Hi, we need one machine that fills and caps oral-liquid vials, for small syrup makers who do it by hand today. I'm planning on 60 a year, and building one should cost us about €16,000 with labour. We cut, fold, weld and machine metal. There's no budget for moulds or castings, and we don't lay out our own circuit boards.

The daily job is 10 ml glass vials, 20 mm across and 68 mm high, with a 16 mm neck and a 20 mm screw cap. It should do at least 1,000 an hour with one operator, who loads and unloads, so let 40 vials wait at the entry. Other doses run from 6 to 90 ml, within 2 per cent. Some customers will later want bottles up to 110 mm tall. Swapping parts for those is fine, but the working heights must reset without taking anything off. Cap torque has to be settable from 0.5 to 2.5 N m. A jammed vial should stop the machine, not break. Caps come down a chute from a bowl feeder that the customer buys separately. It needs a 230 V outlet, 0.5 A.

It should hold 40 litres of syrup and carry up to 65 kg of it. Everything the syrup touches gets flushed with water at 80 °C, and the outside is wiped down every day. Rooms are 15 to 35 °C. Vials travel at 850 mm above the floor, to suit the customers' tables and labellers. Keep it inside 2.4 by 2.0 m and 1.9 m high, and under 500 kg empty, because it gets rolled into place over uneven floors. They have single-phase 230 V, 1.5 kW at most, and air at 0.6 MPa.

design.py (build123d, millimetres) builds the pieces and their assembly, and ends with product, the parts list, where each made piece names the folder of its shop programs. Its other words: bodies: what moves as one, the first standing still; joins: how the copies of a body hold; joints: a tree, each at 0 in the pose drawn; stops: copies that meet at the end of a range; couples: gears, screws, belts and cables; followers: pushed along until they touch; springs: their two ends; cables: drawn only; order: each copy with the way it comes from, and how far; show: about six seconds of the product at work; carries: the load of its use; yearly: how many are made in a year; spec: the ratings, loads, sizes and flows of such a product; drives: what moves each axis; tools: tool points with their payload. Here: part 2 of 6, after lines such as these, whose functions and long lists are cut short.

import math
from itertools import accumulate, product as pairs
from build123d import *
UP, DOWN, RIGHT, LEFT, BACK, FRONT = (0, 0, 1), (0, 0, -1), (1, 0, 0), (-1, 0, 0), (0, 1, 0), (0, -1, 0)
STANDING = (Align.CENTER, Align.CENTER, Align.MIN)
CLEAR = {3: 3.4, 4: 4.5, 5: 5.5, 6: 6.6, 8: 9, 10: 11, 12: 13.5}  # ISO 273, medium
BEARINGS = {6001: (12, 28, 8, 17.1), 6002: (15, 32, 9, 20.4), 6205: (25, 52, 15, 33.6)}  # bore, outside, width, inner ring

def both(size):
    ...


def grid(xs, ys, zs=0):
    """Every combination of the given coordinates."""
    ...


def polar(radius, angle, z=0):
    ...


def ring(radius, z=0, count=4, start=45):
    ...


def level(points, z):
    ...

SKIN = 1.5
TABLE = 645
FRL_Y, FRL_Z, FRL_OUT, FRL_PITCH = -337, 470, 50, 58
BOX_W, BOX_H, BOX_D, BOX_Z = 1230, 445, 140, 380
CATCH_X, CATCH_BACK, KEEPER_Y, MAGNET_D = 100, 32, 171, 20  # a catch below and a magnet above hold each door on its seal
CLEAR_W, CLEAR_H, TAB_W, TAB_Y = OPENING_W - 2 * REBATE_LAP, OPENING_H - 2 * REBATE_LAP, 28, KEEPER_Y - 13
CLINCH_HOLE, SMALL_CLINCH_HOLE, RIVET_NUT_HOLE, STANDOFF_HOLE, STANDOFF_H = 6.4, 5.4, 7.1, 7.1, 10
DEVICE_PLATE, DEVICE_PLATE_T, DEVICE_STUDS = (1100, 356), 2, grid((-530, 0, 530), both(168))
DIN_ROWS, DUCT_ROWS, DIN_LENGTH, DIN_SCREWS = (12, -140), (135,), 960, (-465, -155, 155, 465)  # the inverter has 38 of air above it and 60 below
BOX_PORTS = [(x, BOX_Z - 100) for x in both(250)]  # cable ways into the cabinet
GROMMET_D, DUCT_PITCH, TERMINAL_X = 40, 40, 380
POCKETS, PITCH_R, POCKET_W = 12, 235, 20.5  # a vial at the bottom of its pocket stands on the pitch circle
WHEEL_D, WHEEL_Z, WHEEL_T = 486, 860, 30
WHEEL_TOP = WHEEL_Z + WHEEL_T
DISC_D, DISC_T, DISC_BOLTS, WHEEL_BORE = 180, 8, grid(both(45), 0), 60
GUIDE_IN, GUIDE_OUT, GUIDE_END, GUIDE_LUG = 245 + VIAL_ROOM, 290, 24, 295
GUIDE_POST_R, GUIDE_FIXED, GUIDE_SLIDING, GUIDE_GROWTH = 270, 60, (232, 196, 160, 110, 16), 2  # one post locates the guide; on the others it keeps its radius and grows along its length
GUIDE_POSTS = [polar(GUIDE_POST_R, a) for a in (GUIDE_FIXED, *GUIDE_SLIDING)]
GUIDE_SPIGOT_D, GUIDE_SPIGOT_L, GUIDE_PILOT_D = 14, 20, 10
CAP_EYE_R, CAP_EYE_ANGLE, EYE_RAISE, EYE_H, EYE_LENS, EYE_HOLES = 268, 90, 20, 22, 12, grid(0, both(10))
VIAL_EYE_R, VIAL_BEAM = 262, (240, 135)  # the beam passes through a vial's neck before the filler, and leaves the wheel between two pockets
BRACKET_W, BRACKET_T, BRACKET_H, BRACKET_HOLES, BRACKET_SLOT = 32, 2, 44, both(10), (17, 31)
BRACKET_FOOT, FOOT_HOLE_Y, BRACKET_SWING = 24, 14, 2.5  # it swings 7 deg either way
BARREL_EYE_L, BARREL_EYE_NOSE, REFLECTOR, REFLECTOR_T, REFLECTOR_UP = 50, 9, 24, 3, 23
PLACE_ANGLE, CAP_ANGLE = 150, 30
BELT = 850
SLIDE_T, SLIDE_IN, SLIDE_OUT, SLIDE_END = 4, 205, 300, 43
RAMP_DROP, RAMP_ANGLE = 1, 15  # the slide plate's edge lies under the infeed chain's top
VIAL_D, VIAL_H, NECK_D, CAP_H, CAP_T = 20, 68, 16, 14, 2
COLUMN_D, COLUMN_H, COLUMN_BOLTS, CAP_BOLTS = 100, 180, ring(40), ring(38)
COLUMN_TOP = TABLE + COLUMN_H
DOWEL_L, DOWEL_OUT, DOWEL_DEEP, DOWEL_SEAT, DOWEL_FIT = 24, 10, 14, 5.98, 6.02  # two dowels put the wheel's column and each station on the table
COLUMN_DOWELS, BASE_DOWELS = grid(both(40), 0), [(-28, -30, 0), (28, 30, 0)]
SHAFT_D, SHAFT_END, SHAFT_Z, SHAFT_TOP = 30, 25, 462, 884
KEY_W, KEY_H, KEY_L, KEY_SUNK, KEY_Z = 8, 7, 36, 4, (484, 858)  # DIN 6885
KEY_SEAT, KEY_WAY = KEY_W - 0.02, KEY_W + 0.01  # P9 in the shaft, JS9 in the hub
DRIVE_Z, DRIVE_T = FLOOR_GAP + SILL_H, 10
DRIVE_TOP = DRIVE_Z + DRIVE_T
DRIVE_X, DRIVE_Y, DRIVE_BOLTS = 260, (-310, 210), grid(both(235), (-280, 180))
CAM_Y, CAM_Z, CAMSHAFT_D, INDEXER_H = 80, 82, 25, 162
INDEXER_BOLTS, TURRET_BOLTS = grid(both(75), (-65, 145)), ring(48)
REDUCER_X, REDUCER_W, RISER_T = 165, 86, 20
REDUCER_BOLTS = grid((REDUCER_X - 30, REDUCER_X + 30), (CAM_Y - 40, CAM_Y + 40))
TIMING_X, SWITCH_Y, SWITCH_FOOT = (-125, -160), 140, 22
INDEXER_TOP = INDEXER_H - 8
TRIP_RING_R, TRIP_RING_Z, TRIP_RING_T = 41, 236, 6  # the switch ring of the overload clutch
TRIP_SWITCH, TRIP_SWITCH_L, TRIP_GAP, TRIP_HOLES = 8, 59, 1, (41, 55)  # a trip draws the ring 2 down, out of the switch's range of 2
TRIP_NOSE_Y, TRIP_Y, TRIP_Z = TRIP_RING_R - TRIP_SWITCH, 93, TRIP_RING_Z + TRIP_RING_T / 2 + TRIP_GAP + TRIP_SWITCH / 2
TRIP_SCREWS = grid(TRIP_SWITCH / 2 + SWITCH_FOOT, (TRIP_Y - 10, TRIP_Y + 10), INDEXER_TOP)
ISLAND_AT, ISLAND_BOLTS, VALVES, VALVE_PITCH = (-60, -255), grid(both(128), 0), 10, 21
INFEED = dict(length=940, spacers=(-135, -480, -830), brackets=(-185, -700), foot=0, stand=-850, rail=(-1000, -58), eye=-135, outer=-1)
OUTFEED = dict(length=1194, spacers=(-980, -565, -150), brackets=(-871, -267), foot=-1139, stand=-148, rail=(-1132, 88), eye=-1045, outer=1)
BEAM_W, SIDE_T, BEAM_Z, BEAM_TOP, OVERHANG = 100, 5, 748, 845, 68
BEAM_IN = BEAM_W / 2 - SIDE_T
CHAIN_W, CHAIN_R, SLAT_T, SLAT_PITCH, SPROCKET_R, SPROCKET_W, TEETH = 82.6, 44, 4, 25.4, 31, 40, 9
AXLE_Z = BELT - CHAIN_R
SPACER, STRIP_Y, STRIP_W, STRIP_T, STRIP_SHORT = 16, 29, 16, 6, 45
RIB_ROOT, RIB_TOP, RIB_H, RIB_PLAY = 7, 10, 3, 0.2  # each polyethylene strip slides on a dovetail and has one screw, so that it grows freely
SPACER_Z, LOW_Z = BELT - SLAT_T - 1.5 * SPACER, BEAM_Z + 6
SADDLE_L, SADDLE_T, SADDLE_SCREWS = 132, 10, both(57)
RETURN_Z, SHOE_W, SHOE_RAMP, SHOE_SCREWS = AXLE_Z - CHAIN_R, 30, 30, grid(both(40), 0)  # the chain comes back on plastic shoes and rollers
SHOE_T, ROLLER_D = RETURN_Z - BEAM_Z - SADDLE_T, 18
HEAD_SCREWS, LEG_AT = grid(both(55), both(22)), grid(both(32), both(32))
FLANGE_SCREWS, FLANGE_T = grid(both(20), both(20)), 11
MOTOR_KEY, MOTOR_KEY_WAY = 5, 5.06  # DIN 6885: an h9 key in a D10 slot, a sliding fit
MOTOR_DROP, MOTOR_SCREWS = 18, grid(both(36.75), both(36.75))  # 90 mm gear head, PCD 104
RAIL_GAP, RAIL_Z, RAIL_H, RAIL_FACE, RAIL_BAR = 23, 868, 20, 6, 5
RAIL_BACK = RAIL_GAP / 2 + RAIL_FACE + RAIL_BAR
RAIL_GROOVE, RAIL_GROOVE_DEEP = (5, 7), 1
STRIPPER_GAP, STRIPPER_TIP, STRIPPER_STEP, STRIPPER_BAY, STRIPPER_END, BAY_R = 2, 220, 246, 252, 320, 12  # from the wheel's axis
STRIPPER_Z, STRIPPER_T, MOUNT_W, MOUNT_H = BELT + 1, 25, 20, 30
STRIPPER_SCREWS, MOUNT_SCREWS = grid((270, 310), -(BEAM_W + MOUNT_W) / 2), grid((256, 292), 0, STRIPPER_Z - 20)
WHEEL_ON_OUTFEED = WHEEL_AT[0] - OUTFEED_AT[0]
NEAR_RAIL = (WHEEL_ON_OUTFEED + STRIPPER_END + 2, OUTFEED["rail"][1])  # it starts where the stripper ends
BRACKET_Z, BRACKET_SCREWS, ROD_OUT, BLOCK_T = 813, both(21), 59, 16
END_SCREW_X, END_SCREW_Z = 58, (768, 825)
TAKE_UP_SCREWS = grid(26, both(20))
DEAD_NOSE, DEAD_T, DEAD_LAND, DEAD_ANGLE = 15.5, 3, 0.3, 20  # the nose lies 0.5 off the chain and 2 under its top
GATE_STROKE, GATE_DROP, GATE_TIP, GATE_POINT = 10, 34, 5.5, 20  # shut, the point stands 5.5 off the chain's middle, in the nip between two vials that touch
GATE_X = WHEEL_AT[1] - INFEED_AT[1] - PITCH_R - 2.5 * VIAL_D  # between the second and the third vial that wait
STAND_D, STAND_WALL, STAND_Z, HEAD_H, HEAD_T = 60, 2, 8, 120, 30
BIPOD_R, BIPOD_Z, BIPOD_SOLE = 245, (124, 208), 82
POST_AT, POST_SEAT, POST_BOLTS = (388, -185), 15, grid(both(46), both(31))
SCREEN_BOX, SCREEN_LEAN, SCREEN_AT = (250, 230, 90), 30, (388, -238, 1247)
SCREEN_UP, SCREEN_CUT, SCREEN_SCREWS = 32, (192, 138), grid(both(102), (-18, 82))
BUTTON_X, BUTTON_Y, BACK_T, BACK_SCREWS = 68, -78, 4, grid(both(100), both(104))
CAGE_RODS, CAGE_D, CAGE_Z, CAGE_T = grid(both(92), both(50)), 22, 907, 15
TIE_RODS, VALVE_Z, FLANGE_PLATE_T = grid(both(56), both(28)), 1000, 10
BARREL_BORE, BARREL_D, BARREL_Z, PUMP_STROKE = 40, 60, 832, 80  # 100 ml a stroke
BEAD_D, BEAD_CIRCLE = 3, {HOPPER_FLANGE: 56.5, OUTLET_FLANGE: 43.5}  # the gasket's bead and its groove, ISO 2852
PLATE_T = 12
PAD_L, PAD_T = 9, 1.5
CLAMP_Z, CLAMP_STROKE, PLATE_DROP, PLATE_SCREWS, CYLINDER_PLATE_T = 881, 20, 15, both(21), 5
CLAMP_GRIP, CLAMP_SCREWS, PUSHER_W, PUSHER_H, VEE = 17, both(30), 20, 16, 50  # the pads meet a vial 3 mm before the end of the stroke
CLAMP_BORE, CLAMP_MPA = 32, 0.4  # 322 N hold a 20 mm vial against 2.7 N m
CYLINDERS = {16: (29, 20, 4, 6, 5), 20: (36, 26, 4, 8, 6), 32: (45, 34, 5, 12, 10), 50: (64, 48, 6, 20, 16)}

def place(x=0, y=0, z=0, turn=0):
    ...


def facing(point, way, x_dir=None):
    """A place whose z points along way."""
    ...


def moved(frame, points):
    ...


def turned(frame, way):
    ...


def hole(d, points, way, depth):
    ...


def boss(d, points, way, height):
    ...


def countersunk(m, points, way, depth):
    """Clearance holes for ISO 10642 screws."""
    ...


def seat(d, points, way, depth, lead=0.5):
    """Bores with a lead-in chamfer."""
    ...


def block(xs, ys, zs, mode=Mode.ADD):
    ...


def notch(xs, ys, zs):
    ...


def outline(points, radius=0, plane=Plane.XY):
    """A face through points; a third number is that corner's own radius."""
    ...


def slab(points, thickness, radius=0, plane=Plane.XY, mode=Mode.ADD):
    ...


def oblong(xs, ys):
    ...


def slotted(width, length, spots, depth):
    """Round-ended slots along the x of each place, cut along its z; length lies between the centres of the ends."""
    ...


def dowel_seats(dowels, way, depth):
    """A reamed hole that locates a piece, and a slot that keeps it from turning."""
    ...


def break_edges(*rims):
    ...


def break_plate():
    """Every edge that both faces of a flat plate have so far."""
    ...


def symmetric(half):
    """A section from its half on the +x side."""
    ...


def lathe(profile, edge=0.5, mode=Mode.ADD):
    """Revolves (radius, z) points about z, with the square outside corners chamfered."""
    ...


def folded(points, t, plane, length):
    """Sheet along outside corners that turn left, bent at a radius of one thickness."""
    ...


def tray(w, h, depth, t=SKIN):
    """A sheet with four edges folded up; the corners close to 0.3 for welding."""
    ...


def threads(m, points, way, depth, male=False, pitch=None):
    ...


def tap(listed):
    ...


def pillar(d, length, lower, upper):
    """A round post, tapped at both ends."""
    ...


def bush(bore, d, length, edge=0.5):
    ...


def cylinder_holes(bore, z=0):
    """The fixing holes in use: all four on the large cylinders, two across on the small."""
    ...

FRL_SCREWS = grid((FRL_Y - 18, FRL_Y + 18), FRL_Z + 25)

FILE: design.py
def make_device_plate():
    with BuildPart() as part:
        with BuildSketch():
            RectangleRounded(*DEVICE_PLATE, 5)
        extrude(amount=DEVICE_PLATE_T)
        for x in both(CATCH_X):  # it passes the door frame's tabs on its way in
            slab(oblong((x - TAB_W / 2 - 3, x + TAB_W / 2 + 3), (TAB_Y - 3, BOX_H / 2)), DEVICE_PLATE_T, 3, mode=Mode.SUBTRACT)
        hole(CLEAR[5], DEVICE_STUDS, UP, DEVICE_PLATE_T)
        hole(SMALL_CLINCH_HOLE, grid(DIN_SCREWS, DIN_ROWS + DUCT_ROWS), UP, DEVICE_PLATE_T)
        hole(GROMMET_D + 10, [(x, z - BOX_Z, 0) for x, z in BOX_PORTS], UP, DEVICE_PLATE_T)
    return part.part


def make_din_rail():
    with BuildPart() as part:
        half = [(13.5, 0), (13.5, 6.5), (17.5, 6.5), (17.5, 7.5), (12.5, 7.5), (12.5, 1)]
        slab(half + [(-y, z) for y, z in half[::-1]], DIN_LENGTH, plane=Plane.YZ.offset(-DIN_LENGTH / 2))
        hole(CLEAR[4], grid(DIN_SCREWS, 0), UP, 1)
    return part.part


def make_wiring_duct():
    with BuildPart() as part:
        block(both(DIN_LENGTH / 2), both(15), (0, 50))
        notch(both(DIN_LENGTH / 2), both(13), (2, 50))
        with Locations((0, 0, 12)), GridLocations(DUCT_PITCH, 0, 23, 1):
            Box(10, 30, 38, align=STANDING, mode=Mode.SUBTRACT)
        hole(CLEAR[4], grid(DIN_SCREWS, 0), UP, 2)
    return part.part


def din_device(w, h, depth):
    """A device with two terminal shoulders, clipped on an EN 60715 rail; z = 0 is the mounting plate."""
    with BuildPart() as part:
        block(both(w / 2), both(h / 2), (7.5, 0.7 * depth))
        block(both(w / 2), both(0.3 * h), (7.5, depth))
        for s in (-1, 1):
            slab([(s * 17.5, 7.5), (s * 17.5, 6.5), (s * 16.9, 6.5), (s * 17.6, 3), (s * 19, 3), (s * 19, 7.5)], w - 4, plane=Plane.YZ.offset(2 - w / 2))
    return part.part


# Air unit: z = 0 at its ports, the panel lies toward -x
FRL = "filter-regulator and lubricator G1/4 with gauge and bracket, 1 MPa"
FRL_TAPS = threads(5, [(-FRL_OUT, y - FRL_Y, z - FRL_Z) for y, z, _ in FRL_SCREWS], RIGHT, 8)


def make_air_unit_body():
    with BuildPart() as part:
        for y in (0, FRL_PITCH):
            slab(oblong(both(26), (y - 26, y + 26)), 62, 8, Plane.XY.offset(-34))
        boss(30, [(0, -30, 0)], BACK, FRL_PITCH + 60)
        block((-FRL_OUT, 8 - FRL_OUT), both(28), (12, 34))
        block((-FRL_OUT, 26), both(28), (28, 34))
        boss(12, [(0, FRL_PITCH + 30, 0)], BACK, 18)
        boss(12, [(0, FRL_PITCH + 42, 0)], LEFT, 20)
        tap(FRL_TAPS)
    return part.part


def make_air_unit_bowl():
    with BuildPart() as part:
        lathe([(0, -152), (5, -152), (7, -136), (15, -132), (24, -116), *groove(24, 23, -44, 2), (24, -34), (0, -34)], 0)
        for side in (-1, 1):  # windows in the bowl's guard
            slab(oblong(both(6), (-104, -56)), 4, 5, Plane.YZ.offset(side * 24 - 2), Mode.SUBTRACT)
    return part.part


def make_air_unit_knob():
    with BuildPart() as part:
        lathe([(0, 34), (23, 34), (23, 46), (20, 46), (19, 112), (0, 112)], 1)
        hole(3, ring(20, 112, 12), DOWN, 40)  # grip
    return part.part


def make_air_gauge():
    with BuildPart() as part:
        lathe([(0, 0), (9, 0), (9, 8), (26, 10), (26, 38), (23, 38), (23, 36), (0, 36)], 0)
    return part.part


# Screen
SCREEN_FRAME = facing(SCREEN_AT, (0, math.cos(math.radians(SCREEN_LEAN)), -math.sin(math.radians(SCREEN_LEAN))), LEFT)
POST_TOP = SCREEN_AT[2] + ((POST_AT[1] - SCREEN_AT[1]) * math.cos(math.radians(SCREEN_LEAN)) - SCREEN_BOX[2]) / math.sin(math.radians(SCREEN_LEAN))
POST_MOUTH = moved(SCREEN_FRAME.inverse(), [(*POST_AT, POST_TOP)])[0][1]


def screen_box_blank():
    tray(*SCREEN_BOX)
    slab(oblong(both(SCREEN_CUT[0] / 2), (SCREEN_UP - SCREEN_CUT[1] / 2, SCREEN_UP + SCREEN_CUT[1] / 2)), SKIN, 1, mode=Mode.SUBTRACT)
    hole(22.5, grid(both(BUTTON_X), BUTTON_Y), UP, SKIN)  # IEC 60947-5-1
    hole(CLEAR[4], SCREEN_SCREWS, UP, SKIN)


def make_screen_box():
    with BuildPart() as part:
        screen_box_blank()
        rim = part.edges().group_by(Axis.Z)[-1]
        break_edges(*[rim.sort_by(axis)[k] for axis in (Axis.X, Axis.Y) for k in (0, -1)])  # round the back; the corners lie in welds
    return part.part


def make_screen_strip():
    with BuildPart() as part:
        block(both(110), (BACK_SCREWS[1][1] - 9, SCREEN_BOX[1] / 2 - SKIN), (0, BACK_T))
        hole(4, BACK_SCREWS[1::2], UP, BACK_T)
    return part.part


def make_screen_back():
    with BuildPart() as part:
        with BuildSketch():
            RectangleRounded(SCREEN_BOX[0] - 4, SCREEN_BOX[1] - 4, 2)
            with Locations((0, POST_MOUTH)):
                SlotOverall(70, 34, 90, mode=Mode.SUBTRACT)
        extrude(amount=BACK_T)
        hole(CLEAR[4], BACK_SCREWS, UP, BACK_T)
    return part.part


def stand_tube(length):
    with BuildSketch() as section:
        Circle(STAND_D / 2)
        Circle(STAND_D / 2 - STAND_WALL, mode=Mode.SUBTRACT)
    extrude(section.sketch, length)


def make_screen_post():
    length = POST_TOP - TABLE - POST_SEAT
    with BuildPart() as part:
        stand_tube(length + STAND_D)
        split(bisect_by=Plane((0, 0, length), z_dir=turned(SCREEN_FRAME, UP)), keep=Keep.TOP)
    return part.part


POST_TAPS = threads(8, grid(-39, 0, (52, 70)), RIGHT, 9.5)


def make_post_foot():
    with BuildPart() as part:
        slab(oblong(both(60), both(45)), 20, 8)
        lathe([(0, 20), (37, 20), (37, 44), (39, 44), *groove(39, 37.5, 61, 3), *groove(39, 37.5, 78, 3), (39, 83), (0, 83)], 1)
        seat(STAND_D + 0.2, [(0, 0, 83)], DOWN, 83 - POST_SEAT, 1)
        hole(40, [(0, 0, 0)], UP, POST_SEAT)
        hole(CLEAR[8], POST_BOLTS, UP, 20)
        hole(14, level(POST_BOLTS, 20), DOWN, 8)
        tap(POST_TAPS)
    return part.part


SCREEN_TAPS = threads(4, SCREEN_SCREWS, DOWN, 6)


def make_touch_panel():
    with BuildPart() as part:
        slab(oblong(both(109), (SCREEN_UP - 76, SCREEN_UP + 76)), 8, 5, Plane.XY.offset(-8))
        slab(oblong(both(SCREEN_CUT[0] / 2 - 0.5), (SCREEN_UP - SCREEN_CUT[1] / 2 + 0.5, SCREEN_UP + SCREEN_CUT[1] / 2 - 0.5)), 30, 2)
        notch(both(84), (SCREEN_UP - 50, SCREEN_UP + 54), (-8, -6))
        tap(SCREEN_TAPS)
    return part.part


def make_touch_glass():
    with BuildPart() as part:
        block(both(82.5), (SCREEN_UP - 48.5, SCREEN_UP + 52.5), (-7, -6))
    return part.part


BUTTON_THREAD = threads(22, [(0, 0, 0)], UP, 14, True, 1)


def button_body():
    with BuildPart() as part:
        lathe([(0, -10), (14.5, -10), (14.5, 0), (11, 0), (11, 14), (10, 14), (10, 44), (0, 44)], 1)
    return part.part


def make_start_cap():
    with BuildPart() as part:
        lathe([(0, -17), (12.5, -17), (12.5, -10), (0, -10)], 1)
    return part.part


def make_stop_cap():
    with BuildPart() as part:
        lathe([(0, -34), (12, -33), (20, -29), (20, -21), (11, -19), (11, -10), (0, -10)], 0)
    return part.part


# Index drive: origin under the wheel's axis, on the drive plate
INDEXER = "cam indexer gearbox 80DF, 12 stops, 180 deg index"
INDEX_MOTOR = "worm gear motor NMRV050 1:30, 0.37 kW 230 V 3-phase 1400 rpm"
SWITCH_SCREWS = grid(TIMING_X, SWITCH_Y + SWITCH_FOOT)


def make_drive_plate():
    with BuildPart() as part:
        slab(oblong(both(DRIVE_X), DRIVE_Y), DRIVE_T, 10)
        break_plate()
        hole(CLEAR[8], DRIVE_BOLTS + REDUCER_BOLTS, UP, DRIVE_T)
        hole(CLEAR[10], INDEXER_BOLTS, UP, DRIVE_T)
        hole(6, SWITCH_SCREWS + moved(Pos(*ISLAND_AT), ISLAND_BOLTS), UP, DRIVE_T)
    return part.part


def make_reducer_riser():
    with BuildPart() as part:
        slab(oblong((REDUCER_X - 45, REDUCER_X + 45), (CAM_Y - 55, CAM_Y + 55)), RISER_T, 5)
        hole(CLEAR[8], REDUCER_BOLTS, UP, RISER_T)
    return part.part


INDEXER_TAPS = threads(10, INDEXER_BOLTS, UP, 22) + threads(6, TRIP_SCREWS, DOWN, 14)


def make_indexer_housing():
    with BuildPart() as part:
        slab(oblong(both(95), (-85, 165)), INDEXER_TOP, 12)
        boss(130, [(0, 0, INDEXER_H)], DOWN, 8)
        boss(80, [(-103, CAM_Y, CAM_Z)], RIGHT, 206)
        hole(50.1, [(0, 0, 25)], UP, INDEXER_H)
        hole(92, [(0, 0, CAM_Z - 20.1)], UP, 40.2)
        hole(CAMSHAFT_D + 0.1, [(-103, CAM_Y, CAM_Z)], RIGHT, 206)
        hole(70, [(-35.1, CAM_Y, CAM_Z)], RIGHT, 70.2)
        tap(INDEXER_TAPS)
    return part.part


TURRET_TOP = INDEXER_H + 20
TURRET_TAPS = threads(8, level(TURRET_BOLTS, TURRET_TOP), DOWN, 16)


def make_indexer_turret():
    with BuildPart() as part:
        lathe([(0, 26), (25, 26), (25, CAM_Z - 20), (45, CAM_Z - 20), (45, CAM_Z + 20), (25, CAM_Z + 20), (25, INDEXER_H + 2), (60, INDEXER_H + 2), (60, TURRET_TOP), (20, TURRET_TOP), (20, TURRET_TOP + 3), (0, TURRET_TOP + 3)], 0)
        tap(TURRET_TAPS)
    return part.part


CAMSHAFT_END = REDUCER_X + REDUCER_W / 2 + 3
CAMSHAFT_TAP = threads(8, [(CAMSHAFT_END - 1, 0, 0)], LEFT, 22)


def make_indexer_camshaft():
    with BuildPart() as part:
        boss(CAMSHAFT_D, [(CAMSHAFT_END - 1, 0, 0)], LEFT, CAMSHAFT_END + 174)
        boss(68, [(-35, 0, 0)], RIGHT, 70)
        boss(32, [(105, 0, 0)], RIGHT, REDUCER_X - REDUCER_W / 2 - 108)
        block((REDUCER_X - 30, REDUCER_X + 30), both(KEY_W / 2), (0, CAMSHAFT_D / 2 + 3))
        notch((-175, -112), both(10), (CAMSHAFT_D / 2 - 1, 20))
        tap(CAMSHAFT_TAP)
    return part.part


REDUCER_TAPS = threads(8, level(REDUCER_BOLTS, RISER_T), UP, 18)
WORM_Z = CAM_Z + 50


def make_index_motor():
    with BuildPart() as part:
        block((REDUCER_X - REDUCER_W / 2, REDUCER_X + REDUCER_W / 2), (CAM_Y - 60, CAM_Y + 60), (RISER_T, WORM_Z + 34))
        boss(70, [(REDUCER_X, CAM_Y - 60, WORM_Z)], FRONT, 20)
        boss(140, [(REDUCER_X, CAM_Y - 80, WORM_Z)], FRONT, 12)
        boss(124, [(REDUCER_X, CAM_Y - 92, WORM_Z)], FRONT, 140)
        with Locations(facing((REDUCER_X, CAM_Y - 102, WORM_Z), FRONT)), PolarLocations(64, 16):
            Box(10, 3, 125, align=STANDING)
        boss(140, [(REDUCER_X, CAM_Y - 232, WORM_Z)], FRONT, 65)
        block((REDUCER_X - 40, REDUCER_X + 40), (CAM_Y - 190, CAM_Y - 110), (WORM_Z + 45, WORM_Z + 105))
        hole(40.1, [(REDUCER_X - 50, CAM_Y, CAM_Z)], RIGHT, 100)
        hole(78, [(REDUCER_X - 12.1, CAM_Y, CAM_Z)], RIGHT, 24.2)
        tap(REDUCER_TAPS)
    return part.part


def make_index_worm_wheel():
    with BuildPart() as part:
        boss(40, [(CAMSHAFT_END, 0, 0)], LEFT, REDUCER_W + 6)
        boss(76, [(REDUCER_X - 12, 0, 0)], RIGHT, 24)
        hole(CAMSHAFT_D + 0.03, [(CAMSHAFT_END, 0, 0)], LEFT, REDUCER_W + 6)
        notch((REDUCER_X - 50, REDUCER_X + 50), both(KEY_W / 2 + 0.02), (0, CAMSHAFT_D / 2 + 3.3))
    return part.part


def make_timing_cam():
    with BuildPart() as part:
        with BuildSketch():
            Circle(26)
            Circle(38, mode=Mode.ADD)
            Polygon((0, 0), (-60, -60), (-60, 60), (60, 60), (60, -60), align=None, mode=Mode.SUBTRACT)
            Circle(26)
        extrude(amount=12)
        hole(CAMSHAFT_D + 0.05, [(0, 0, 0)], UP, 12)
        hole(6, [(0, 26, 6)], FRONT, 16)
    return part.part


def make_switch_bracket():
    """Origin in the middle, at the foot of the upright."""
    xs = both((TIMING_X[0] - TIMING_X[1]) / 2)
    with BuildPart() as part:
        folded([(0, CAM_Z + 16), (0, 0), (36, 0)], 3, Plane.YZ, 2 * xs[1] + 30)
        hole(12.5, grid(xs, 0, CAM_Z), BACK, 3)
        hole(CLEAR[6], grid(xs, SWITCH_FOOT), UP, 3)
    return part.part


TRIP_FRAME, TRIP_TAPS = place(TRIP_SWITCH / 2, TRIP_Y, INDEXER_TOP, -90), threads(3, grid(TRIP_SWITCH / 2, TRIP_HOLES), LEFT, TRIP_SWITCH)


def make_trip_bracket():
    """Its slots set the switch's gap, 3 either way."""
    height = TRIP_Z - INDEXER_TOP
    with BuildPart() as part:
        folded([(0, height + 10), (0, 0), (36, 0)], 3, Plane.YZ, 50)
        slotted(CLEAR[3], 6, [facing((TRIP_Y - TRIP_NOSE_Y - y, 0, height), BACK, UP) for y in TRIP_HOLES], 3)
        hole(CLEAR[6], moved(TRIP_FRAME.inverse(), TRIP_SCREWS), UP, 3)
    return part.part


def make_trip_switch():
    """Its sensing face looks down, at the end y = 0."""
    with BuildPart() as part:
        block(both(TRIP_SWITCH / 2), (0, TRIP_SWITCH_L), both(TRIP_SWITCH / 2))
        tap(TRIP_TAPS)
    return part.part


VALVE_X = [(k - (VALVES - 1) / 2) * VALVE_PITCH for k in range(VALVES)]
REGULATED = (0, 7)  # the valves of the pump and of the vial clamp, each with a sealed regulator at its end


def make_valve_island():
    with BuildPart() as part:
        block(both(138), both(30), (0, 10))
        block(both(118), both(30), (10, 28))
        for x in VALVE_X:
            block((x - 9, x + 9), (-28, 52), (28, 55))
        for k in REGULATED:
            block((VALVE_X[k] - 9, VALVE_X[k] + 9), (52, 80), (28, 55))
        boss(11, grid(VALVE_X, both(9), 55), UP, 14)
        boss(14, [(118, 18, 19)], RIGHT, 18)
        hole(CLEAR[6], ISLAND_BOLTS, UP, 10)
    return part.part


CLUTCH_H, CLUTCH_TORQUE, CLUTCH_SCREW_Z = 130, 15, 114  # indexing takes 5 N m; 15 N m is 64 N on a jammed vial
CLUTCH_TAP = threads(6, [(-37.5, 0, CLUTCH_SCREW_Z)], RIGHT, 26)


def make_overload_clutch():
    """It comes in again at one place only, and its ring moves off the switch when it trips. The bellows takes up the offset between indexer and column."""
    (under, over), r, floor = [TRIP_RING_Z + z - TURRET_TOP for z in both(TRIP_RING_T / 2)], SHAFT_END / 2 + 0.01, SHAFT_Z - DRIVE_TOP - TURRET_TOP - 4
    bellows = [p for z in range(66, 91, 6) for p in groove(30, 25, z, 3)]
    with BuildPart() as part:
        lathe([(20.03, 0), (60, 0), (60, 12), (37.5, 12), (37.5, under), (TRIP_RING_R, under), (TRIP_RING_R, over), (30, over), *bellows, (30, 96), (37.5, 96), (37.5, CLUTCH_H), (r, CLUTCH_H), (r, floor), (20.03, floor)])
        notch((0, SHAFT_END / 2 + 3.3), both(KEY_WAY / 2), (floor, CLUTCH_H))
        hole(CLEAR[8], TURRET_BOLTS, UP, 12)
        tap(CLUTCH_TAP)
    return part.part


# Star wheel: z is the height above the floor
BEARING_Z, FOOT_BEARING_Z = COLUMN_TOP - BEARINGS[6205][2], TABLE + 0.2  # the upper bearing locates the shaft, the lower one floats 0.2 each way
FOOT_SHOULDER = FOOT_BEARING_Z + BEARINGS[6205][2]


def make_wheel_shaft():
    r = SHAFT_END / 2
    with BuildPart() as part:
        lathe([(0, SHAFT_Z), (r - 0.01, SHAFT_Z), (r - 0.01, FOOT_BEARING_Z - 3), (r + 0.005, FOOT_BEARING_Z - 2), (r + 0.005, FOOT_SHOULDER), (SHAFT_D / 2, FOOT_SHOULDER), (SHAFT_D / 2, BEARING_Z), (r, BEARING_Z), (r, SHAFT_TOP), (4, SHAFT_TOP), (4, SHAFT_TOP - 22), (0, SHAFT_TOP - 22)], 1)
        with BuildSketch(Plane.YZ.offset(r - KEY_SUNK)):
            with Locations(*[(0, z) for z in KEY_Z]):
                SlotOverall(KEY_L, KEY_SEAT, 90)
        extrude(amount=KEY_H, mode=Mode.SUBTRACT)
    return part.part


def make_key():
    with BuildPart() as part:
        with BuildSketch(Plane.YZ):
            SlotOverall(KEY_L, KEY_W, 90)
        extrude(amount=KEY_H)
    return part.part


def make_wheel_column():
    d = BEARINGS[6205][1]
    with BuildPart() as part:
        lathe([(21, FOOT_SHOULDER + 0.2), (d / 2 + 0.01, FOOT_SHOULDER + 0.2), (d / 2 + 0.01, TABLE), (COLUMN_D / 2, TABLE), (COLUMN_D / 2, COLUMN_TOP), (d / 2, COLUMN_TOP), (d / 2, BEARING_Z), (21, BEARING_Z)])
        hole(8, level(COLUMN_BOLTS, TABLE), UP, 24)
        dowel_seats(level(COLUMN_DOWELS, TABLE), UP, DOWEL_DEEP)
        hole(5, level(CAP_BOLTS, COLUMN_TOP), DOWN, 16)
    return part.part


def make_bearing_cap():
    with BuildPart() as part:
        lathe([(22, 0), (COLUMN_D / 2, 0), (COLUMN_D / 2, 6), (22, 6)])
        countersunk(5, level(CAP_BOLTS, 6), DOWN, 6)
    return part.part


WHEEL_PIN, PIN_SEAT, PIN_FIT = (0, 45), 7.98, 8.02


def make_wheel_hub():
    """It stands on the bearing's inner ring; its flange sheds spills clear of the column."""
    r = SHAFT_END / 2 + 0.01
    with BuildPart() as part:
        lathe([(r, COLUMN_TOP), (16.5, COLUMN_TOP), (16.5, COLUMN_TOP + 1), (21, COLUMN_TOP + 1), (21, WHEEL_Z - 18), (60, WHEEL_Z - 18), (60, WHEEL_Z), (WHEEL_BORE / 2 - 0.04, WHEEL_Z), (WHEEL_BORE / 2 - 0.04, SHAFT_TOP + 1), (r, SHAFT_TOP + 1)])
        notch((0, SHAFT_END / 2 + 3.3), both(KEY_WAY / 2), (COLUMN_TOP, SHAFT_TOP + 1))
        hole(8, level(DISC_BOLTS, WHEEL_Z), DOWN, 18)
        hole(PIN_SEAT, level([WHEEL_PIN], WHEEL_Z), DOWN, 18)
    return part.part


def make_star_wheel():
    with BuildPart() as part:
        with BuildSketch() as plan:
            Circle(WHEEL_D / 2)
            with PolarLocations(PITCH_R + (POCKET_W - VIAL_D) / 2 + 15, POCKETS):
                SlotCenterToCenter(30, POCKET_W, mode=Mode.SUBTRACT)
            fillet([v for v in plan.vertices() if math.hypot(v.X, v.Y) > WHEEL_D / 2 - 0.1 and 5 < abs(math.hypot(v.X, v.Y) * math.sin(math.atan2(v.Y, v.X) * POCKETS / 2))], 3)
        extrude(amount=WHEEL_T)
        hole(WHEEL_BORE, [(0, 0, 0)], UP, WHEEL_T)
        hole(CLEAR[8], DISC_BOLTS, UP, WHEEL_T)
        hole(PIN_FIT, level([WHEEL_PIN], 0), UP, WHEEL_T)
    return part.part


def make_cover_disc():
    with BuildPart() as part:
        lathe([(0, 3), (12, 3), (12, 0), (DISC_D / 2, 0), (DISC_D / 2, DISC_T - 2), (DISC_D / 2 - 6, DISC_T), (0, DISC_T)], 0)
        hole(CLEAR[8], DISC_BOLTS, UP, DISC_T)
    return part.part


def three_quarters(inner, outer, end, thickness):
    """A ring that is open between the two conveyors."""
    with BuildSketch() as plan:
        Circle(outer)
        Circle(inner, mode=Mode.SUBTRACT)
        with Locations((-end, end)):
            Rectangle(2 * outer, 2 * outer, align=(Align.MIN, Align.MAX), mode=Mode.SUBTRACT)
    extrude(plan.sketch, thickness)


def make_slide_plate():
    with BuildPart() as part:
        three_quarters(SLIDE_IN, SLIDE_OUT, SLIDE_END, SLIDE_T)
        break_plate()
        ramp = [(-SLIDE_END, SLIDE_T - RAMP_DROP), (-SLIDE_END, SLIDE_T), (-SLIDE_END - RAMP_DROP / math.tan(math.radians(RAMP_ANGLE)), SLIDE_T)]
        slab(ramp, SLIDE_OUT, plane=Plane.XZ, mode=Mode.SUBTRACT)
        hole(GUIDE_PILOT_D + 0.5, GUIDE_POSTS, UP, SLIDE_T)
    return part.part


CAP_EYE_PLACE = place(*polar(CAP_EYE_R, CAP_EYE_ANGLE), CAP_EYE_ANGLE)
BEAM_OFF = PITCH_R * math.cos(math.radians(VIAL_BEAM[0] - VIAL_BEAM[1]) / 2)
BEAM_ENDS = [Rot(0, 0, sum(VIAL_BEAM) / 2) * place(BEAM_OFF, s * math.sqrt(VIAL_EYE_R ** 2 - BEAM_OFF ** 2), 0, 90 - 90 * s) for s in (1, -1)]  # the eye's bracket, then the reflector's
FOOT_HOLES, GUIDE_SLOTS = grid(BRACKET_HOLES, FOOT_HOLE_Y), [place(*polar(GUIDE_POST_R, a), a + 90) for a in GUIDE_SLIDING]
CLAMP_FRAME, CHANNEL_W, CHANNEL_Z = Rot(0, 0, CAP_ANGLE), PUSHER_W + 0.6, CLAMP_Z - PUSHER_H / 2 - 0.6

def make_outer_guide():
    with BuildPart() as part:
        three_quarters(GUIDE_IN, GUIDE_OUT, GUIDE_END, WHEEL_T)
        with Locations(CLAMP_FRAME):  # lug and channel for the vial clamp
            block((GUIDE_IN + 10, GUIDE_LUG), both(38), (0, WHEEL_T))
        fillet([e for e in part.edges().filter_by(Axis.Z) if abs(math.hypot(e.center().X, e.center().Y) - GUIDE_OUT) < 0.01 and min(e.center().X, e.center().Y) > 50], 6)
        fillet(part.edges().filter_by(Axis.Z).sort_by_distance((-GUIDE_END, -GUIDE_IN, WHEEL_T / 2))[0], 10)  # leads a vial into its pocket
        with Locations(CLAMP_FRAME):
            notch((GUIDE_IN - 5, GUIDE_LUG), both(CHANNEL_W / 2), (CHANNEL_Z - WHEEL_Z, WHEEL_T))
        hole(5, moved(CLAMP_FRAME, grid(GUIDE_LUG, CLAMP_SCREWS, CLAMP_Z - PLATE_DROP - WHEEL_Z)), turned(CLAMP_FRAME, LEFT), 16)
        hole(GUIDE_PILOT_D, GUIDE_POSTS[:1], UP, WHEEL_T)
        slotted(GUIDE_PILOT_D, 2 * GUIDE_GROWTH, GUIDE_SLOTS, WHEEL_T)
        hole(3, moved(CAP_EYE_PLACE, level(EYE_HOLES, WHEEL_T)), DOWN, 12)
        hole(4, [p for at in BEAM_ENDS for p in moved(at, level(FOOT_HOLES, WHEEL_T))], DOWN, 14)
    return part.part


GUIDE_POST_TOP, GUIDE_STUD_IN = WHEEL_TOP - 1, 15


def make_guide_post():
    """Its spigot sits in a reamed hole of the table, its pilot in the guide; z is the height above the floor."""
    foot, shoulder, spigot, pilot = TABLE - GUIDE_SPIGOT_L, BELT - SLIDE_T, GUIDE_SPIGOT_D / 2 - 0.015, GUIDE_PILOT_D / 2 - 0.05
    with BuildPart() as part:
        lathe([(0, foot + 24), (4, foot + 24), (4, foot), (spigot, foot), (spigot, TABLE), (10, TABLE), (10, shoulder), (pilot, shoulder), (pilot, GUIDE_POST_TOP), (3, GUIDE_POST_TOP), (3, GUIDE_POST_TOP - 18), (0, GUIDE_POST_TOP - 18)])
    return part.part


def make_guide_spacer():
    return bush(GUIDE_PILOT_D + 0.2, 18, WHEEL_Z - BELT)


def make_photo_eye():
    with BuildPart() as part:
        slab(oblong(both(7), both(14)), EYE_H, 2)
        boss(8, [(-7, 0, EYE_LENS)], LEFT, 1.5)
        hole(CLEAR[3], EYE_HOLES, UP, EYE_H)
    return part.part


def make_glass_eye():
    """Its lens is at z = 0."""
    with BuildPart() as part:
        lathe([(0, 0.5), (4.5, 0.5), (4.5, 0), (6, 0), (6, BARREL_EYE_L), (0, BARREL_EYE_L)], 0)
    return part.part


def make_reflector():
    with BuildPart() as part:
        slab(oblong(both(REFLECTOR / 2), both(REFLECTOR / 2)), REFLECTOR_T, 2)
    return part.part


EYE_SLOT_W, EYE_SLOT_L, EYE_SLOT_UP = 12.5, BRACKET_SLOT[1] - BRACKET_SLOT[0], sum(BRACKET_SLOT) / 2


def make_eye_bracket():
    """It stands on the guide; the tall slot sets the beam's height, and the foot swings about one of its screws."""
    with BuildPart() as part:
        folded([(0, BRACKET_H), (0, 0), (BRACKET_FOOT, 0)], BRACKET_T, Plane.YZ, BRACKET_W)
        slotted(EYE_SLOT_W, EYE_SLOT_L, [facing((0, 0, EYE_SLOT_UP), BACK, UP)], BRACKET_T)
        hole(CLEAR[4], FOOT_HOLES[:1], UP, BRACKET_T)
        slotted(CLEAR[4], 2 * BRACKET_SWING, [place(*FOOT_HOLES[1], 90)], BRACKET_T)
    return part.part


def make_lane_bracket():
    """It goes on a rail's back and moves with the rail; y is the height over the rail's middle."""
    with BuildPart() as part:
        slab(oblong(both(BRACKET_W / 2), (-RAIL_H / 2, BRACKET_H)), BRACKET_T, 3)
        slotted(EYE_SLOT_W, EYE_SLOT_L, [place(0, EYE_SLOT_UP, 0, 90)], BRACKET_T)
        hole(CLEAR[4], grid(BRACKET_HOLES, 0), UP, BRACKET_T)
    return part.part


def make_stripper():
    """Its tongue reaches under the wheel. A vial that the chain has not drawn off meets its 45 deg face, is turned out of its pocket
    into the bay, and is led back into the lane."""
    reach, back = PITCH_R - (VIAL_D / 2 + STRIPPER_GAP) * math.sqrt(2), -BEAM_W / 2 - MOUNT_W
    face = lambda x: (x, reach - x)
    with BuildPart() as part:
        slab([(*face(STRIPPER_TIP), 1), (STRIPPER_TIP - 6, -8, 3), (STRIPPER_TIP - 6, -30, 10), (STRIPPER_STEP - 10, back, 10), (STRIPPER_END, back, 3), (STRIPPER_END, 0.5 - RAIL_GAP / 2, 1), (*face(STRIPPER_BAY), BAY_R)], STRIPPER_T)
        notch((0, STRIPPER_STEP), both(BEAM_W), (WHEEL_Z - 1 - STRIPPER_Z, STRIPPER_T))
        hole(CLEAR[5], STRIPPER_SCREWS, UP, STRIPPER_T)
    return part.part


def make_stripper_mount():
    with BuildPart() as part:
        block((STRIPPER_STEP, STRIPPER_END), (-BEAM_W / 2, -BEAM_W / 2 - MOUNT_W), (STRIPPER_Z - MOUNT_H, STRIPPER_Z))
        hole(5, level(STRIPPER_SCREWS, STRIPPER_Z), DOWN, 20)
        hole(CLEAR[5], moved(Pos(0, -BEAM_W / 2), MOUNT_SCREWS), FRONT, MOUNT_W)
    return part.part


def cylinder_plate(drop, bore=16, screws=PLATE_SCREWS):
    """Carries a small cylinder on its z = 0 face; the plate's own screws are drop below the rod."""
    edge = CYLINDERS[bore][0] / 2 + 2.5
    with BuildPart() as part:
        slab(oblong(both(screws[1] + 7), (min(-drop - 6, -edge), edge)), CYLINDER_PLATE_T, 3)
        hole(CYLINDERS[bore][3] + 3, [(0, 0, 0)], UP, CYLINDER_PLATE_T)
        countersunk(CYLINDERS[bore][2], cylinder_holes(bore, CYLINDER_PLATE_T), DOWN, CYLINDER_PLATE_T)
        hole(CLEAR[5], grid(screws, -drop), UP, CYLINDER_PLATE_T)
    return part.part


def make_shuttle_plate():
    return cylinder_plate(PLATE_DROP)


def make_clamp_plate():
    return cylinder_plate(PLATE_DROP, CLAMP_BORE, CLAMP_SCREWS)


def make_gate_plate():
    return cylinder_plate(GATE_DROP)


SHORT_REACH = CYLINDER_PLATE_T + 3
VEE_X = GUIDE_LUG + CYLINDER_PLATE_T - SHORT_REACH - CLAMP_GRIP - PITCH_R - (VIAL_D / 2 + PAD_T) / math.sin(math.radians(VEE))


def make_clamp_pusher():
    """A padded vee that holds the vial against the cap's torque; x runs from the rod's shoulder to the vial."""
    tip, mouth = VEE_X + 8, 8 * math.tan(math.radians(VEE))
    with BuildPart() as part:
        slab([(0, -PUSHER_W / 2, 1), (tip, -PUSHER_W / 2), (tip, -mouth), (VEE_X, 0, 3), (tip, mouth), (tip, PUSHER_W / 2), (0, PUSHER_W / 2, 1)], PUSHER_H, plane=Plane.XY.offset(-PUSHER_H / 2))
        hole(10, [(0, 0, 0)], RIGHT, 15)
    return part.part


def make_gate_pin():
    """Its point goes between two vials that touch."""
    tip = BEAM_W / 2 + CYLINDER_PLATE_T - SHORT_REACH - GATE_STROKE - GATE_TIP
    with BuildPart() as part:
        lathe([(0, 14), (2.5, 14), (2.5, 0), (5, 0), (5, tip - 4.5 / math.tan(math.radians(GATE_POINT))), (0.5, tip), (0, tip)])
    return part.part


def make_vial():
    r, n = VIAL_D / 2, NECK_D / 2
    with BuildPart() as part:
        lathe([(0, 0), (r, 0), (r, VIAL_H - 18), (n, VIAL_H - 14), (n, VIAL_H - 3), (n - 0.75, VIAL_H - 2), (n - 0.75, VIAL_H), (n - 2, VIAL_H), (n - 2, VIAL_H - 14), (r - 1, VIAL_H - 19), (r - 1, 1.5), (0, 1.5)], 0)
    return part.part


def make_vial_cap():
    with BuildPart() as part:
        lathe([(NECK_D / 2, 0), (VIAL_D / 2, 0), (VIAL_D / 2, CAP_H), (0, CAP_H), (0, CAP_H - CAP_T), (NECK_D / 2, CAP_H - CAP_T)])
    return part.part


# Conveyors
def end_screws(line):
    return grid((END_SCREW_X, -line["length"] - END_SCREW_X), END_SCREW_Z)


def beam_screws(line):
    """Spacers and saddles: x and height."""
    saddles = [line[at] + x for at in ("foot", "stand") for x in SADDLE_SCREWS]
    return grid(line["spacers"], SPACER_Z) + grid([*line["spacers"][:2], *saddles], LOW_Z)


def conveyor_side(line):
    """Either side of a beam; y is the height above the floor."""
    tail = -line["length"]
    with BuildPart() as part:
        with BuildSketch():
            add(outline(oblong((tail - OVERHANG, OVERHANG), (BEAM_Z, BEAM_TOP)), 2))
            with Locations((tail, AXLE_Z)):
                SlotOverall(30, CLEAR[6], mode=Mode.SUBTRACT)
        extrude(amount=SIDE_T)
        break_edges(*[face.outer_wire() for face in part.faces().filter_by(Plane.XY)])
        hole(28, [(0, AXLE_Z, 0)], UP, SIDE_T)
        hole(CLEAR[5], beam_screws(line), UP, SIDE_T)
        hole(5, moved(Pos(0, AXLE_Z), FLANGE_SCREWS) + moved(Pos(tail, AXLE_Z), TAKE_UP_SCREWS) + grid([x + s for x in line["brackets"] for s in BRACKET_SCREWS], BRACKET_Z), UP, SIDE_T)
        hole(4, end_screws(line), UP, SIDE_T)
        if line is INFEED:
            hole(5, grid([GATE_X + s for s in PLATE_SCREWS], RAIL_Z - GATE_DROP), UP, SIDE_T)
        else:
            hole(5, [(WHEEL_ON_OUTFEED + x, z, 0) for x, _, z in MOUNT_SCREWS], UP, SIDE_T)
    return part.part


def make_infeed_side():
    return conveyor_side(INFEED)


def make_outfeed_side():
    return conveyor_side(OUTFEED)


def make_upper_spacer():
    with BuildPart() as part:
        Box(SPACER, 2 * BEAM_IN, SPACER)
        hole(5, [(0, -BEAM_IN, 0)], BACK, 10)
        hole(5, [(0, BEAM_IN, 0)], FRONT, 10)
        hole(4, grid(0, both(STRIP_Y), SPACER / 2), DOWN, SPACER)
    return part.part


def make_lower_spacer():
    return pillar(12, 2 * BEAM_IN, 5, 5)


def make_beam_saddle():
    """Closes the beam's underside; it takes either a stand's head or four legs."""
    with BuildPart() as part:
        slab(oblong(both(SADDLE_L / 2), both(BEAM_IN)), SADDLE_T, 2)
        hole(6, HEAD_SCREWS, UP, SADDLE_T)
        hole(4, SHOE_SCREWS, UP, SADDLE_T)
        countersunk(6, level(LEG_AT, SADDLE_T), DOWN, SADDLE_T)
        hole(5, grid(SADDLE_SCREWS, -BEAM_IN, LOW_Z - BEAM_Z), BACK, 14)
        hole(5, grid(SADDLE_SCREWS, BEAM_IN, LOW_Z - BEAM_Z), FRONT, 14)
    return part.part


def make_return_shoe():
    half, ramp = SADDLE_L / 2, SHOE_T / math.tan(math.radians(SHOE_RAMP))
    with BuildPart() as part:
        slab([(-half, 0), (half, 0), (half - ramp, SHOE_T), (ramp - half, SHOE_T)], SHOE_W, plane=Plane.XZ.offset(-SHOE_W / 2))
        countersunk(4, level(SHOE_SCREWS, SHOE_T), DOWN, SHOE_T)
    return part.part


def make_return_roller():
    return bush(14, ROLLER_D, 2 * BEAM_IN - 0.4)


def make_beam_leg():
    return pillar(22, BEAM_Z - TABLE - PLATE_T, 8, 6)


def make_leg_plate():
    with BuildPart() as part:
        slab(oblong(both(52), both(52)), PLATE_T, 4)
        hole(CLEAR[8], LEG_AT, UP, PLATE_T)
    return part.part


def dovetail(z, way, play=0):
    """Half of the rib that holds a strip, from its root at z; with play, half of the strip's groove."""
    return [(RIB_ROOT / 2 + play, z), (RIB_TOP / 2 + play, z + way * RIB_H)]


def stock_profile(section, ends):
    """A length of stock profile along x."""
    slab(section, ends[1] - ends[0], plane=Plane.YZ.offset(ends[0]))


CARRIER_T = SPACER - STRIP_T
CARRIER_SECTION = symmetric([(STRIP_W / 2, 0), (STRIP_W / 2, CARRIER_T), *dovetail(CARRIER_T, 1)])
STRIP_SECTION = symmetric([(STRIP_W / 2, SPACER), (STRIP_W / 2, CARRIER_T), *dovetail(CARRIER_T, 1, RIB_PLAY)])


def strip_ends(line):
    return (STRIP_SHORT - line["length"], -STRIP_SHORT)


def strip_anchor(line):
    """At the tail, so that the chain draws the strip straight."""
    return strip_ends(line)[0] + 15


def strip_carrier(line):
    with BuildPart() as part:
        stock_profile(CARRIER_SECTION, strip_ends(line))
        countersunk(4, grid(line["spacers"], 0, CARRIER_T + RIB_H), DOWN, CARRIER_T + RIB_H)
        hole(4, [(strip_anchor(line), 0, 0)], UP, CARRIER_T + RIB_H)
    return part.part


def make_infeed_strip_carrier():
    return strip_carrier(INFEED)


def make_outfeed_strip_carrier():
    return strip_carrier(OUTFEED)


def wear_strip(line):
    with BuildPart() as part:
        stock_profile(STRIP_SECTION, strip_ends(line))
        countersunk(4, [(strip_anchor(line), 0, SPACER)], DOWN, STRIP_T - RIB_H)
    return part.part


def make_infeed_wear_strip():
    return wear_strip(INFEED)


def make_outfeed_wear_strip():
    return wear_strip(OUTFEED)


def slat_chain(line):
    """The closed chain about the sprocket's axis; its hinges are one rib with a groove for the teeth."""
    length = line["length"]
    with BuildPart() as part:
        for outer, inner, width, mode in ((CHAIN_R, CHAIN_R - SLAT_T, CHAIN_W, Mode.ADD), (CHAIN_R - SLAT_T, SPROCKET_R, SPROCKET_W + 1, Mode.ADD), (CHAIN_R - SLAT_T - 1, SPROCKET_R - 1, 11, Mode.SUBTRACT)):
            with BuildSketch(Plane.XZ), Locations((-length / 2, 0)):
                SlotCenterToCenter(length, 2 * outer)
                SlotCenterToCenter(length, 2 * inner, mode=Mode.SUBTRACT)
            extrude(amount=width / 2, both=True, mode=mode)
        with Locations((-length / 2, 0, CHAIN_R)), GridLocations(SLAT_PITCH, 0, int(length / SLAT_PITCH), 1):
            Box(1.5, CHAIN_W, 3, mode=Mode.SUBTRACT)
    return part.part


SPROCKET_TAP = threads(6, [(0, SPROCKET_R, 13)], FRONT, SPROCKET_R - 15)


def make_sprocket():
    with BuildPart() as part:
        Cylinder(SPROCKET_R, SPROCKET_W)
        with BuildSketch():
            with PolarLocations(SPROCKET_R + 2, TEETH):
                Trapezoid(13, 10, 70, rotation=-90)
        extrude(amount=5, both=True)
        Hole(12.52)
        notch(both(KEY_W / 2 + 0.02), (0, 15.8), both(SPROCKET_W))
        tap(SPROCKET_TAP)
    return part.part


MOTOR_SLOT = (-48, -24.5)


def drive_shaft_blank():
    lathe([(0, -20), (7.51, -20), (7.51, -44), (12.5, -44), (12.5, 44), (9.5, 44), (9.5, BEAM_W / 2), (7.5, BEAM_W / 2), (7.5, BEAM_W / 2 + 9), (0, BEAM_W / 2 + 9)])


def make_drive_shaft():
    """z runs across the beam from the motor's side; the gear head's shaft sits in its bore, with its key in the slot."""
    with BuildPart() as part:
        drive_shaft_blank()
        with BuildSketch(Plane.XZ.offset(KEY_SUNK - 12.5)):
            SlotOverall(KEY_L, KEY_SEAT, 90)
        extrude(amount=-KEY_H, mode=Mode.SUBTRACT)
        with BuildSketch(Plane.XZ.offset(6.5)), Locations((0, sum(MOTOR_SLOT) / 2)):
            SlotCenterToCenter(MOTOR_SLOT[1] - MOTOR_SLOT[0], MOTOR_KEY_WAY, 90)
        extrude(amount=7, mode=Mode.SUBTRACT)
        hole(5, [(0, 12.5, -34)], FRONT, 8)
    return part.part


def make_bearing_flange():
    """Its holes are wide: it finds its place on the shaft, which the gear head holds, before its screws are tightened."""
    with BuildPart() as part:
        lathe([(16, 0), (37, 0), (37, FLANGE_T), (0, FLANGE_T), (0, 9.5), (13, 9.5), (13, 9), (16, 9)], 0.3)
        hole(CLEAR[6], FLANGE_SCREWS, UP, FLANGE_T)
    return part.part


def make_motor_plate():
    with BuildPart() as part:
        slab(oblong(both(48), (-MOTOR_DROP - 48, 36)), FLANGE_T, 5)
        seat(34, [(0, 0, FLANGE_T)], DOWN, FLANGE_T)
        countersunk(5, level(FLANGE_SCREWS, FLANGE_T), DOWN, FLANGE_T)
        hole(6, moved(Pos(0, -MOTOR_DROP), MOTOR_SCREWS), UP, FLANGE_T)
    return part.part


GEAR_MOTOR = "AC gear motor 90 W 230 V, 90 mm frame, 1:20"
GEAR_HEAD_L, MOTOR_L = 70, 243


def make_conveyor_motor():
    """Origin on the output shaft, at the mounting face."""
    with BuildPart() as part:
        with Locations((0, -MOTOR_DROP)):
            Box(90, 90, GEAR_HEAD_L, align=STANDING)
            Cylinder(45, MOTOR_L - 60, align=STANDING)
        fillet(part.edges().filter_by(Axis.Z).filter_by(lambda e: abs(e.length - GEAR_HEAD_L) < 0.1), 3)
        with BuildSketch(Plane.XY.offset(MOTOR_L - 70)) as cowl, Locations((0, -MOTOR_DROP)):
            Rectangle(98, 98)
            Rectangle(95, 95, 45, mode=Mode.INTERSECT)
            fillet(cowl.vertices(), 14)
        extrude(amount=70)
        with BuildSketch(Plane.XY.offset(MOTOR_L)), Locations((0, -MOTOR_DROP)):
            for radius, count in ((15, 8), (26, 12)):
                with PolarLocations(radius, count):
                    SlotOverall(9, 5, 90)
        extrude(amount=-4, mode=Mode.SUBTRACT)
        boss(33.9, [(0, 0, 0)], DOWN, 6)
        hole(15.1, [(0, 0, -6)], UP, 46)
        hole(24, [(0, 0, 9.9)], UP, 10.2)
        hole(CLEAR[6], moved(Pos(0, -MOTOR_DROP), MOTOR_SCREWS), UP, GEAR_HEAD_L)
    return part.part


def make_conveyor_motor_shaft():
    with BuildPart() as part:
        boss(15, [(0, 0, 38)], DOWN, 76)
        boss(23, [(0, 0, 10)], UP, 10)
        block(both(MOTOR_KEY / 2), (-9.5, 0), (-36, -12))
    return part.part


def make_idler_shaft():
    inner = SPROCKET_W / 2 - BEARINGS[6001][2]
    half = [(8, inner), (5.99, inner), (5.99, BEAM_IN), (3, BEAM_IN), (3, BEAM_IN - 16), (0, BEAM_IN - 16)]
    with BuildPart() as part:
        lathe(half + [(r, -z) for r, z in half[::-1]])
    return part.part


def make_idler():
    """A shoulder between the bearings; the sleeves keep them against it."""
    _, d, width, _ = BEARINGS[6001]
    r = d / 2 - 0.045
    with BuildPart() as part:
        lathe([(r, 0), (SPROCKET_R, 0), (SPROCKET_R, SPROCKET_W), (r, SPROCKET_W), (r, SPROCKET_W - width), (12, SPROCKET_W - width), (12, width), (r, width)])
    return part.part


def make_idler_sleeve():
    return bush(12.2, 16, BEAM_IN - SPROCKET_W / 2 - 0.1)


def make_take_up_plate():
    with BuildPart() as part:
        with BuildSketch():
            add(outline(oblong((-30, 36), both(30)), 6))
            SlotOverall(30, CLEAR[6], mode=Mode.SUBTRACT)
        extrude(amount=SIDE_T)
        hole(CLEAR[5], TAKE_UP_SCREWS, UP, SIDE_T)
    return part.part


def end_cap(bottom):
    x, y = OVERHANG + 2 * SKIN, BEAM_W / 2 + SKIN
    with BuildPart() as part:
        folded([(50, -y), (x, -y), (x, y), (50, y)], SKIN, Plane.XY.offset((bottom + BEAM_TOP) / 2), BEAM_TOP - bottom)
        hole(CLEAR[4], grid(END_SCREW_X, -y, END_SCREW_Z), BACK, 2 * y)
    return part.part


def make_beam_end():
    return end_cap(BEAM_Z)


def make_dead_plate():
    """Carries the vials from the chain's end to the next machine; z runs down from its top."""
    end, heel = OVERHANG + 2 * SKIN, DEAD_NOSE + (DEAD_T - DEAD_LAND) / math.tan(math.radians(DEAD_ANGLE))
    with BuildPart() as part:
        slab([(DEAD_NOSE, 0), (end, 0), (end, DEAD_T), (heel, DEAD_T), (DEAD_NOSE, DEAD_LAND)], BEAM_W, plane=Plane.XZ.offset(-BEAM_W / 2))
    return part.part


def make_sprocket_guard():
    return end_cap(2 * LOW_Z - BEAM_Z)  # closes the infeed under the wheel


RAIL_SECTION = symmetric([*dovetail(0, -1)[::-1], (RAIL_H / 2, 0), (RAIL_H / 2, RAIL_BAR), (RAIL_GROOVE[1], RAIL_BAR), (RAIL_GROOVE[1], RAIL_BAR - RAIL_GROOVE_DEEP), (RAIL_GROOVE[0], RAIL_BAR - RAIL_GROOVE_DEEP), (RAIL_GROOVE[0], RAIL_BAR)])
FACE_SECTION = symmetric([(RAIL_H / 2, -RAIL_FACE), (RAIL_H / 2, 0), *dovetail(0, -1, RIB_PLAY)])


def gate_way(line):
    if line is INFEED:
        hole(CLEAR[10], [(GATE_X, 0, -RAIL_FACE)], UP, RAIL_FACE + RAIL_BAR)


def rail_bar(line, ends):
    with BuildPart() as part:
        stock_profile(RAIL_SECTION, ends)
        hole(4, grid([line["eye"] + x for x in (0, *BRACKET_HOLES)] + [x + s for x in line["brackets"] for s in both(19)], 0, -RIB_H), UP, RIB_H + RAIL_BAR)
        gate_way(line)
    return part.part


def rail_face(line, ends):
    """Its one screw is near the wheel, under the eye's beam; it grows away from there."""
    with BuildPart() as part:
        stock_profile(FACE_SECTION, ends)
        countersunk(4, [(line["eye"], 0, -RAIL_FACE)], UP, RAIL_FACE - RIB_H)
        gate_way(line)
    return part.part


def make_infeed_rail():
    return rail_bar(INFEED, INFEED["rail"])


def make_outfeed_rail():
    return rail_bar(OUTFEED, OUTFEED["rail"])


def make_outfeed_near_rail():
    return rail_bar(OUTFEED, NEAR_RAIL)


def make_infeed_rail_face():
    return rail_face(INFEED, INFEED["rail"])


def make_outfeed_rail_face():
    return rail_face(OUTFEED, OUTFEED["rail"])


def make_outfeed_near_rail_face():
    return rail_face(OUTFEED, NEAR_RAIL)


def make_rail_block():
    with BuildPart() as part:
        slab(oblong(both(28), both(10)), BLOCK_T, 3)
        seat(10.1, [(0, 0, BLOCK_T)], DOWN, BLOCK_T)
        hole(CLEAR[4], grid(both(19), 0), UP, BLOCK_T)
        hole(5, [(0, 10, BLOCK_T / 2)], FRONT, 8)
    return part.part


ROD_BEND, ROD_DROP = 15, 140


def make_rail_rod():
    """From the rail's back along +y, then down."""
    with BuildPart() as part:
        with BuildLine(Plane.YZ):
            FilletPolyline((0.5, 0), (ROD_OUT - RAIL_BACK, 0), (ROD_OUT - RAIL_BACK, -ROD_DROP), radius=ROD_BEND)
        with BuildSketch(Plane.XZ.offset(-0.5)):
            Circle(5)
        sweep()
    return part.part


ROD_AXIS, CLAMP_TOP = ROD_OUT - BEAM_W / 2, 15


def rod_clamp_half(low, high):
    """One half of the clamp; the two stand 1 mm apart, so that its screws squeeze the rod."""
    with BuildPart() as part:
        with BuildSketch():
            SlotOverall(62, 24)
        extrude(amount=CLAMP_TOP)
        boss(2 * ROD_AXIS, [(0, -16, ROD_AXIS)], BACK, 32)
        hole(10, [(0, -16, ROD_AXIS)], BACK, 32)
        hole(CLEAR[5], grid(BRACKET_SCREWS, 0), UP, CLAMP_TOP)
        block(both(32), both(17), (low, high), Mode.INTERSECT)
    return part.part


def make_stand_tube():
    with BuildPart() as part:
        stand_tube(BEAM_Z - HEAD_T - STAND_Z)
    return part.part


HEAD_TAP = threads(8, [(46, 0, -62)], LEFT, 16.5)


def make_stand_head():
    with BuildPart() as part:
        slab(oblong(both(70), both(42)), HEAD_T, 8, Plane.XY.offset(-HEAD_T))
        lathe([(0, -HEAD_H), (38, -HEAD_H), (40, 4 - HEAD_H), (40, 26 - HEAD_H), (42, 28 - HEAD_H), (42, -HEAD_T), (0, -HEAD_T)], 0)
        boss(22, [(46, 0, -62)], LEFT, 12)
        seat(STAND_D + 0.2, [(0, 0, -HEAD_H)], UP, HEAD_H - HEAD_T, 1)
        hole(CLEAR[6], HEAD_SCREWS, DOWN, HEAD_T)
        tap(HEAD_TAP)
    return part.part


# A leg of the bipod: x along it, underside, top, width
BIPOD_LEG = [(25, 126, 206, 50), (80, 126, 195, 48), (135, 121, 184, 46), (190, 111, 171, 45), (228, 100, 157, 44), (252, 94, 141, 38), (264, 92, 120, 22)]
BIPOD_BOLTS = grid(48, -30, (144, 188))
BIPOD_TAPS = threads(12, grid(both(BIPOD_R), 0, BIPOD_SOLE), UP, 45) + threads(8, moved(Pos(0, 31), BIPOD_BOLTS), BACK, 29)


def make_bipod():
    with BuildPart() as part:
        for side in (1, -1):
            loft([outline(oblong(both(w / 2), (low, high)), 0.3 * min(w, high - low), Plane.YZ.offset(side * x)) for x, low, high, w in BIPOD_LEG])
        boss(44, grid(both(BIPOD_R), 0, BIPOD_SOLE), UP, 42)
        boss(88, [(0, 0, BIPOD_Z[0])], UP, BIPOD_Z[1] - BIPOD_Z[0])
        boss(22, BIPOD_BOLTS, BACK, 60)
        hole(STAND_D, [(0, 0, BIPOD_Z[0] - 5)], UP, 100)
        notch((0, 100), both(1), (BIPOD_Z[0] - 10, BIPOD_Z[1] + 5))
        hole(CLEAR[8], BIPOD_BOLTS, BACK, 30)
        tap(BIPOD_TAPS)
    return part.part

# Pump
def groove(r, root, z, width):
    return [(r, z - width / 2), (root, z - width / 2), (root, z + width / 2), (r, z + width / 2)]


def ferrule(flange, neck, z, way):
    """Profile of an ISO 2852 ferrule from its face at z back to its neck; way is where the neck lies."""
    return [(flange / 2, z), (flange / 2, z + way * 2.85), (neck / 2, z + way * (2.85 + (flange - neck) / 2 * math.tan(math.radians(20))))]


def bead(flange, z, mode=Mode.SUBTRACT):
    """The groove in a ferrule's face at z, or the gasket's bead that fills it."""
    with Locations((0, 0, z)):
        Torus(BEAD_CIRCLE[flange] / 2, BEAD_D / 2, mode=mode)


def make_cage_rod():
    return pillar(CAGE_D, CAGE_Z - TABLE, 8, 8)


def make_tie_rod():
    return pillar(12, VALVE_Z - FLANGE_PLATE_T - CAGE_Z - CAGE_T, 6, 6)


def make_cage_plate():
    with BuildPart() as part:
        slab(oblong(both(110), both(68)), CAGE_T, 5)
        seat(BARREL_D - 3.8, [(0, 0, CAGE_T)], DOWN, CAGE_T)
        hole(CLEAR[8], CAGE_RODS, UP, CAGE_T)
        hole(CLEAR[6], TIE_RODS, UP, CAGE_T)
    return part.part
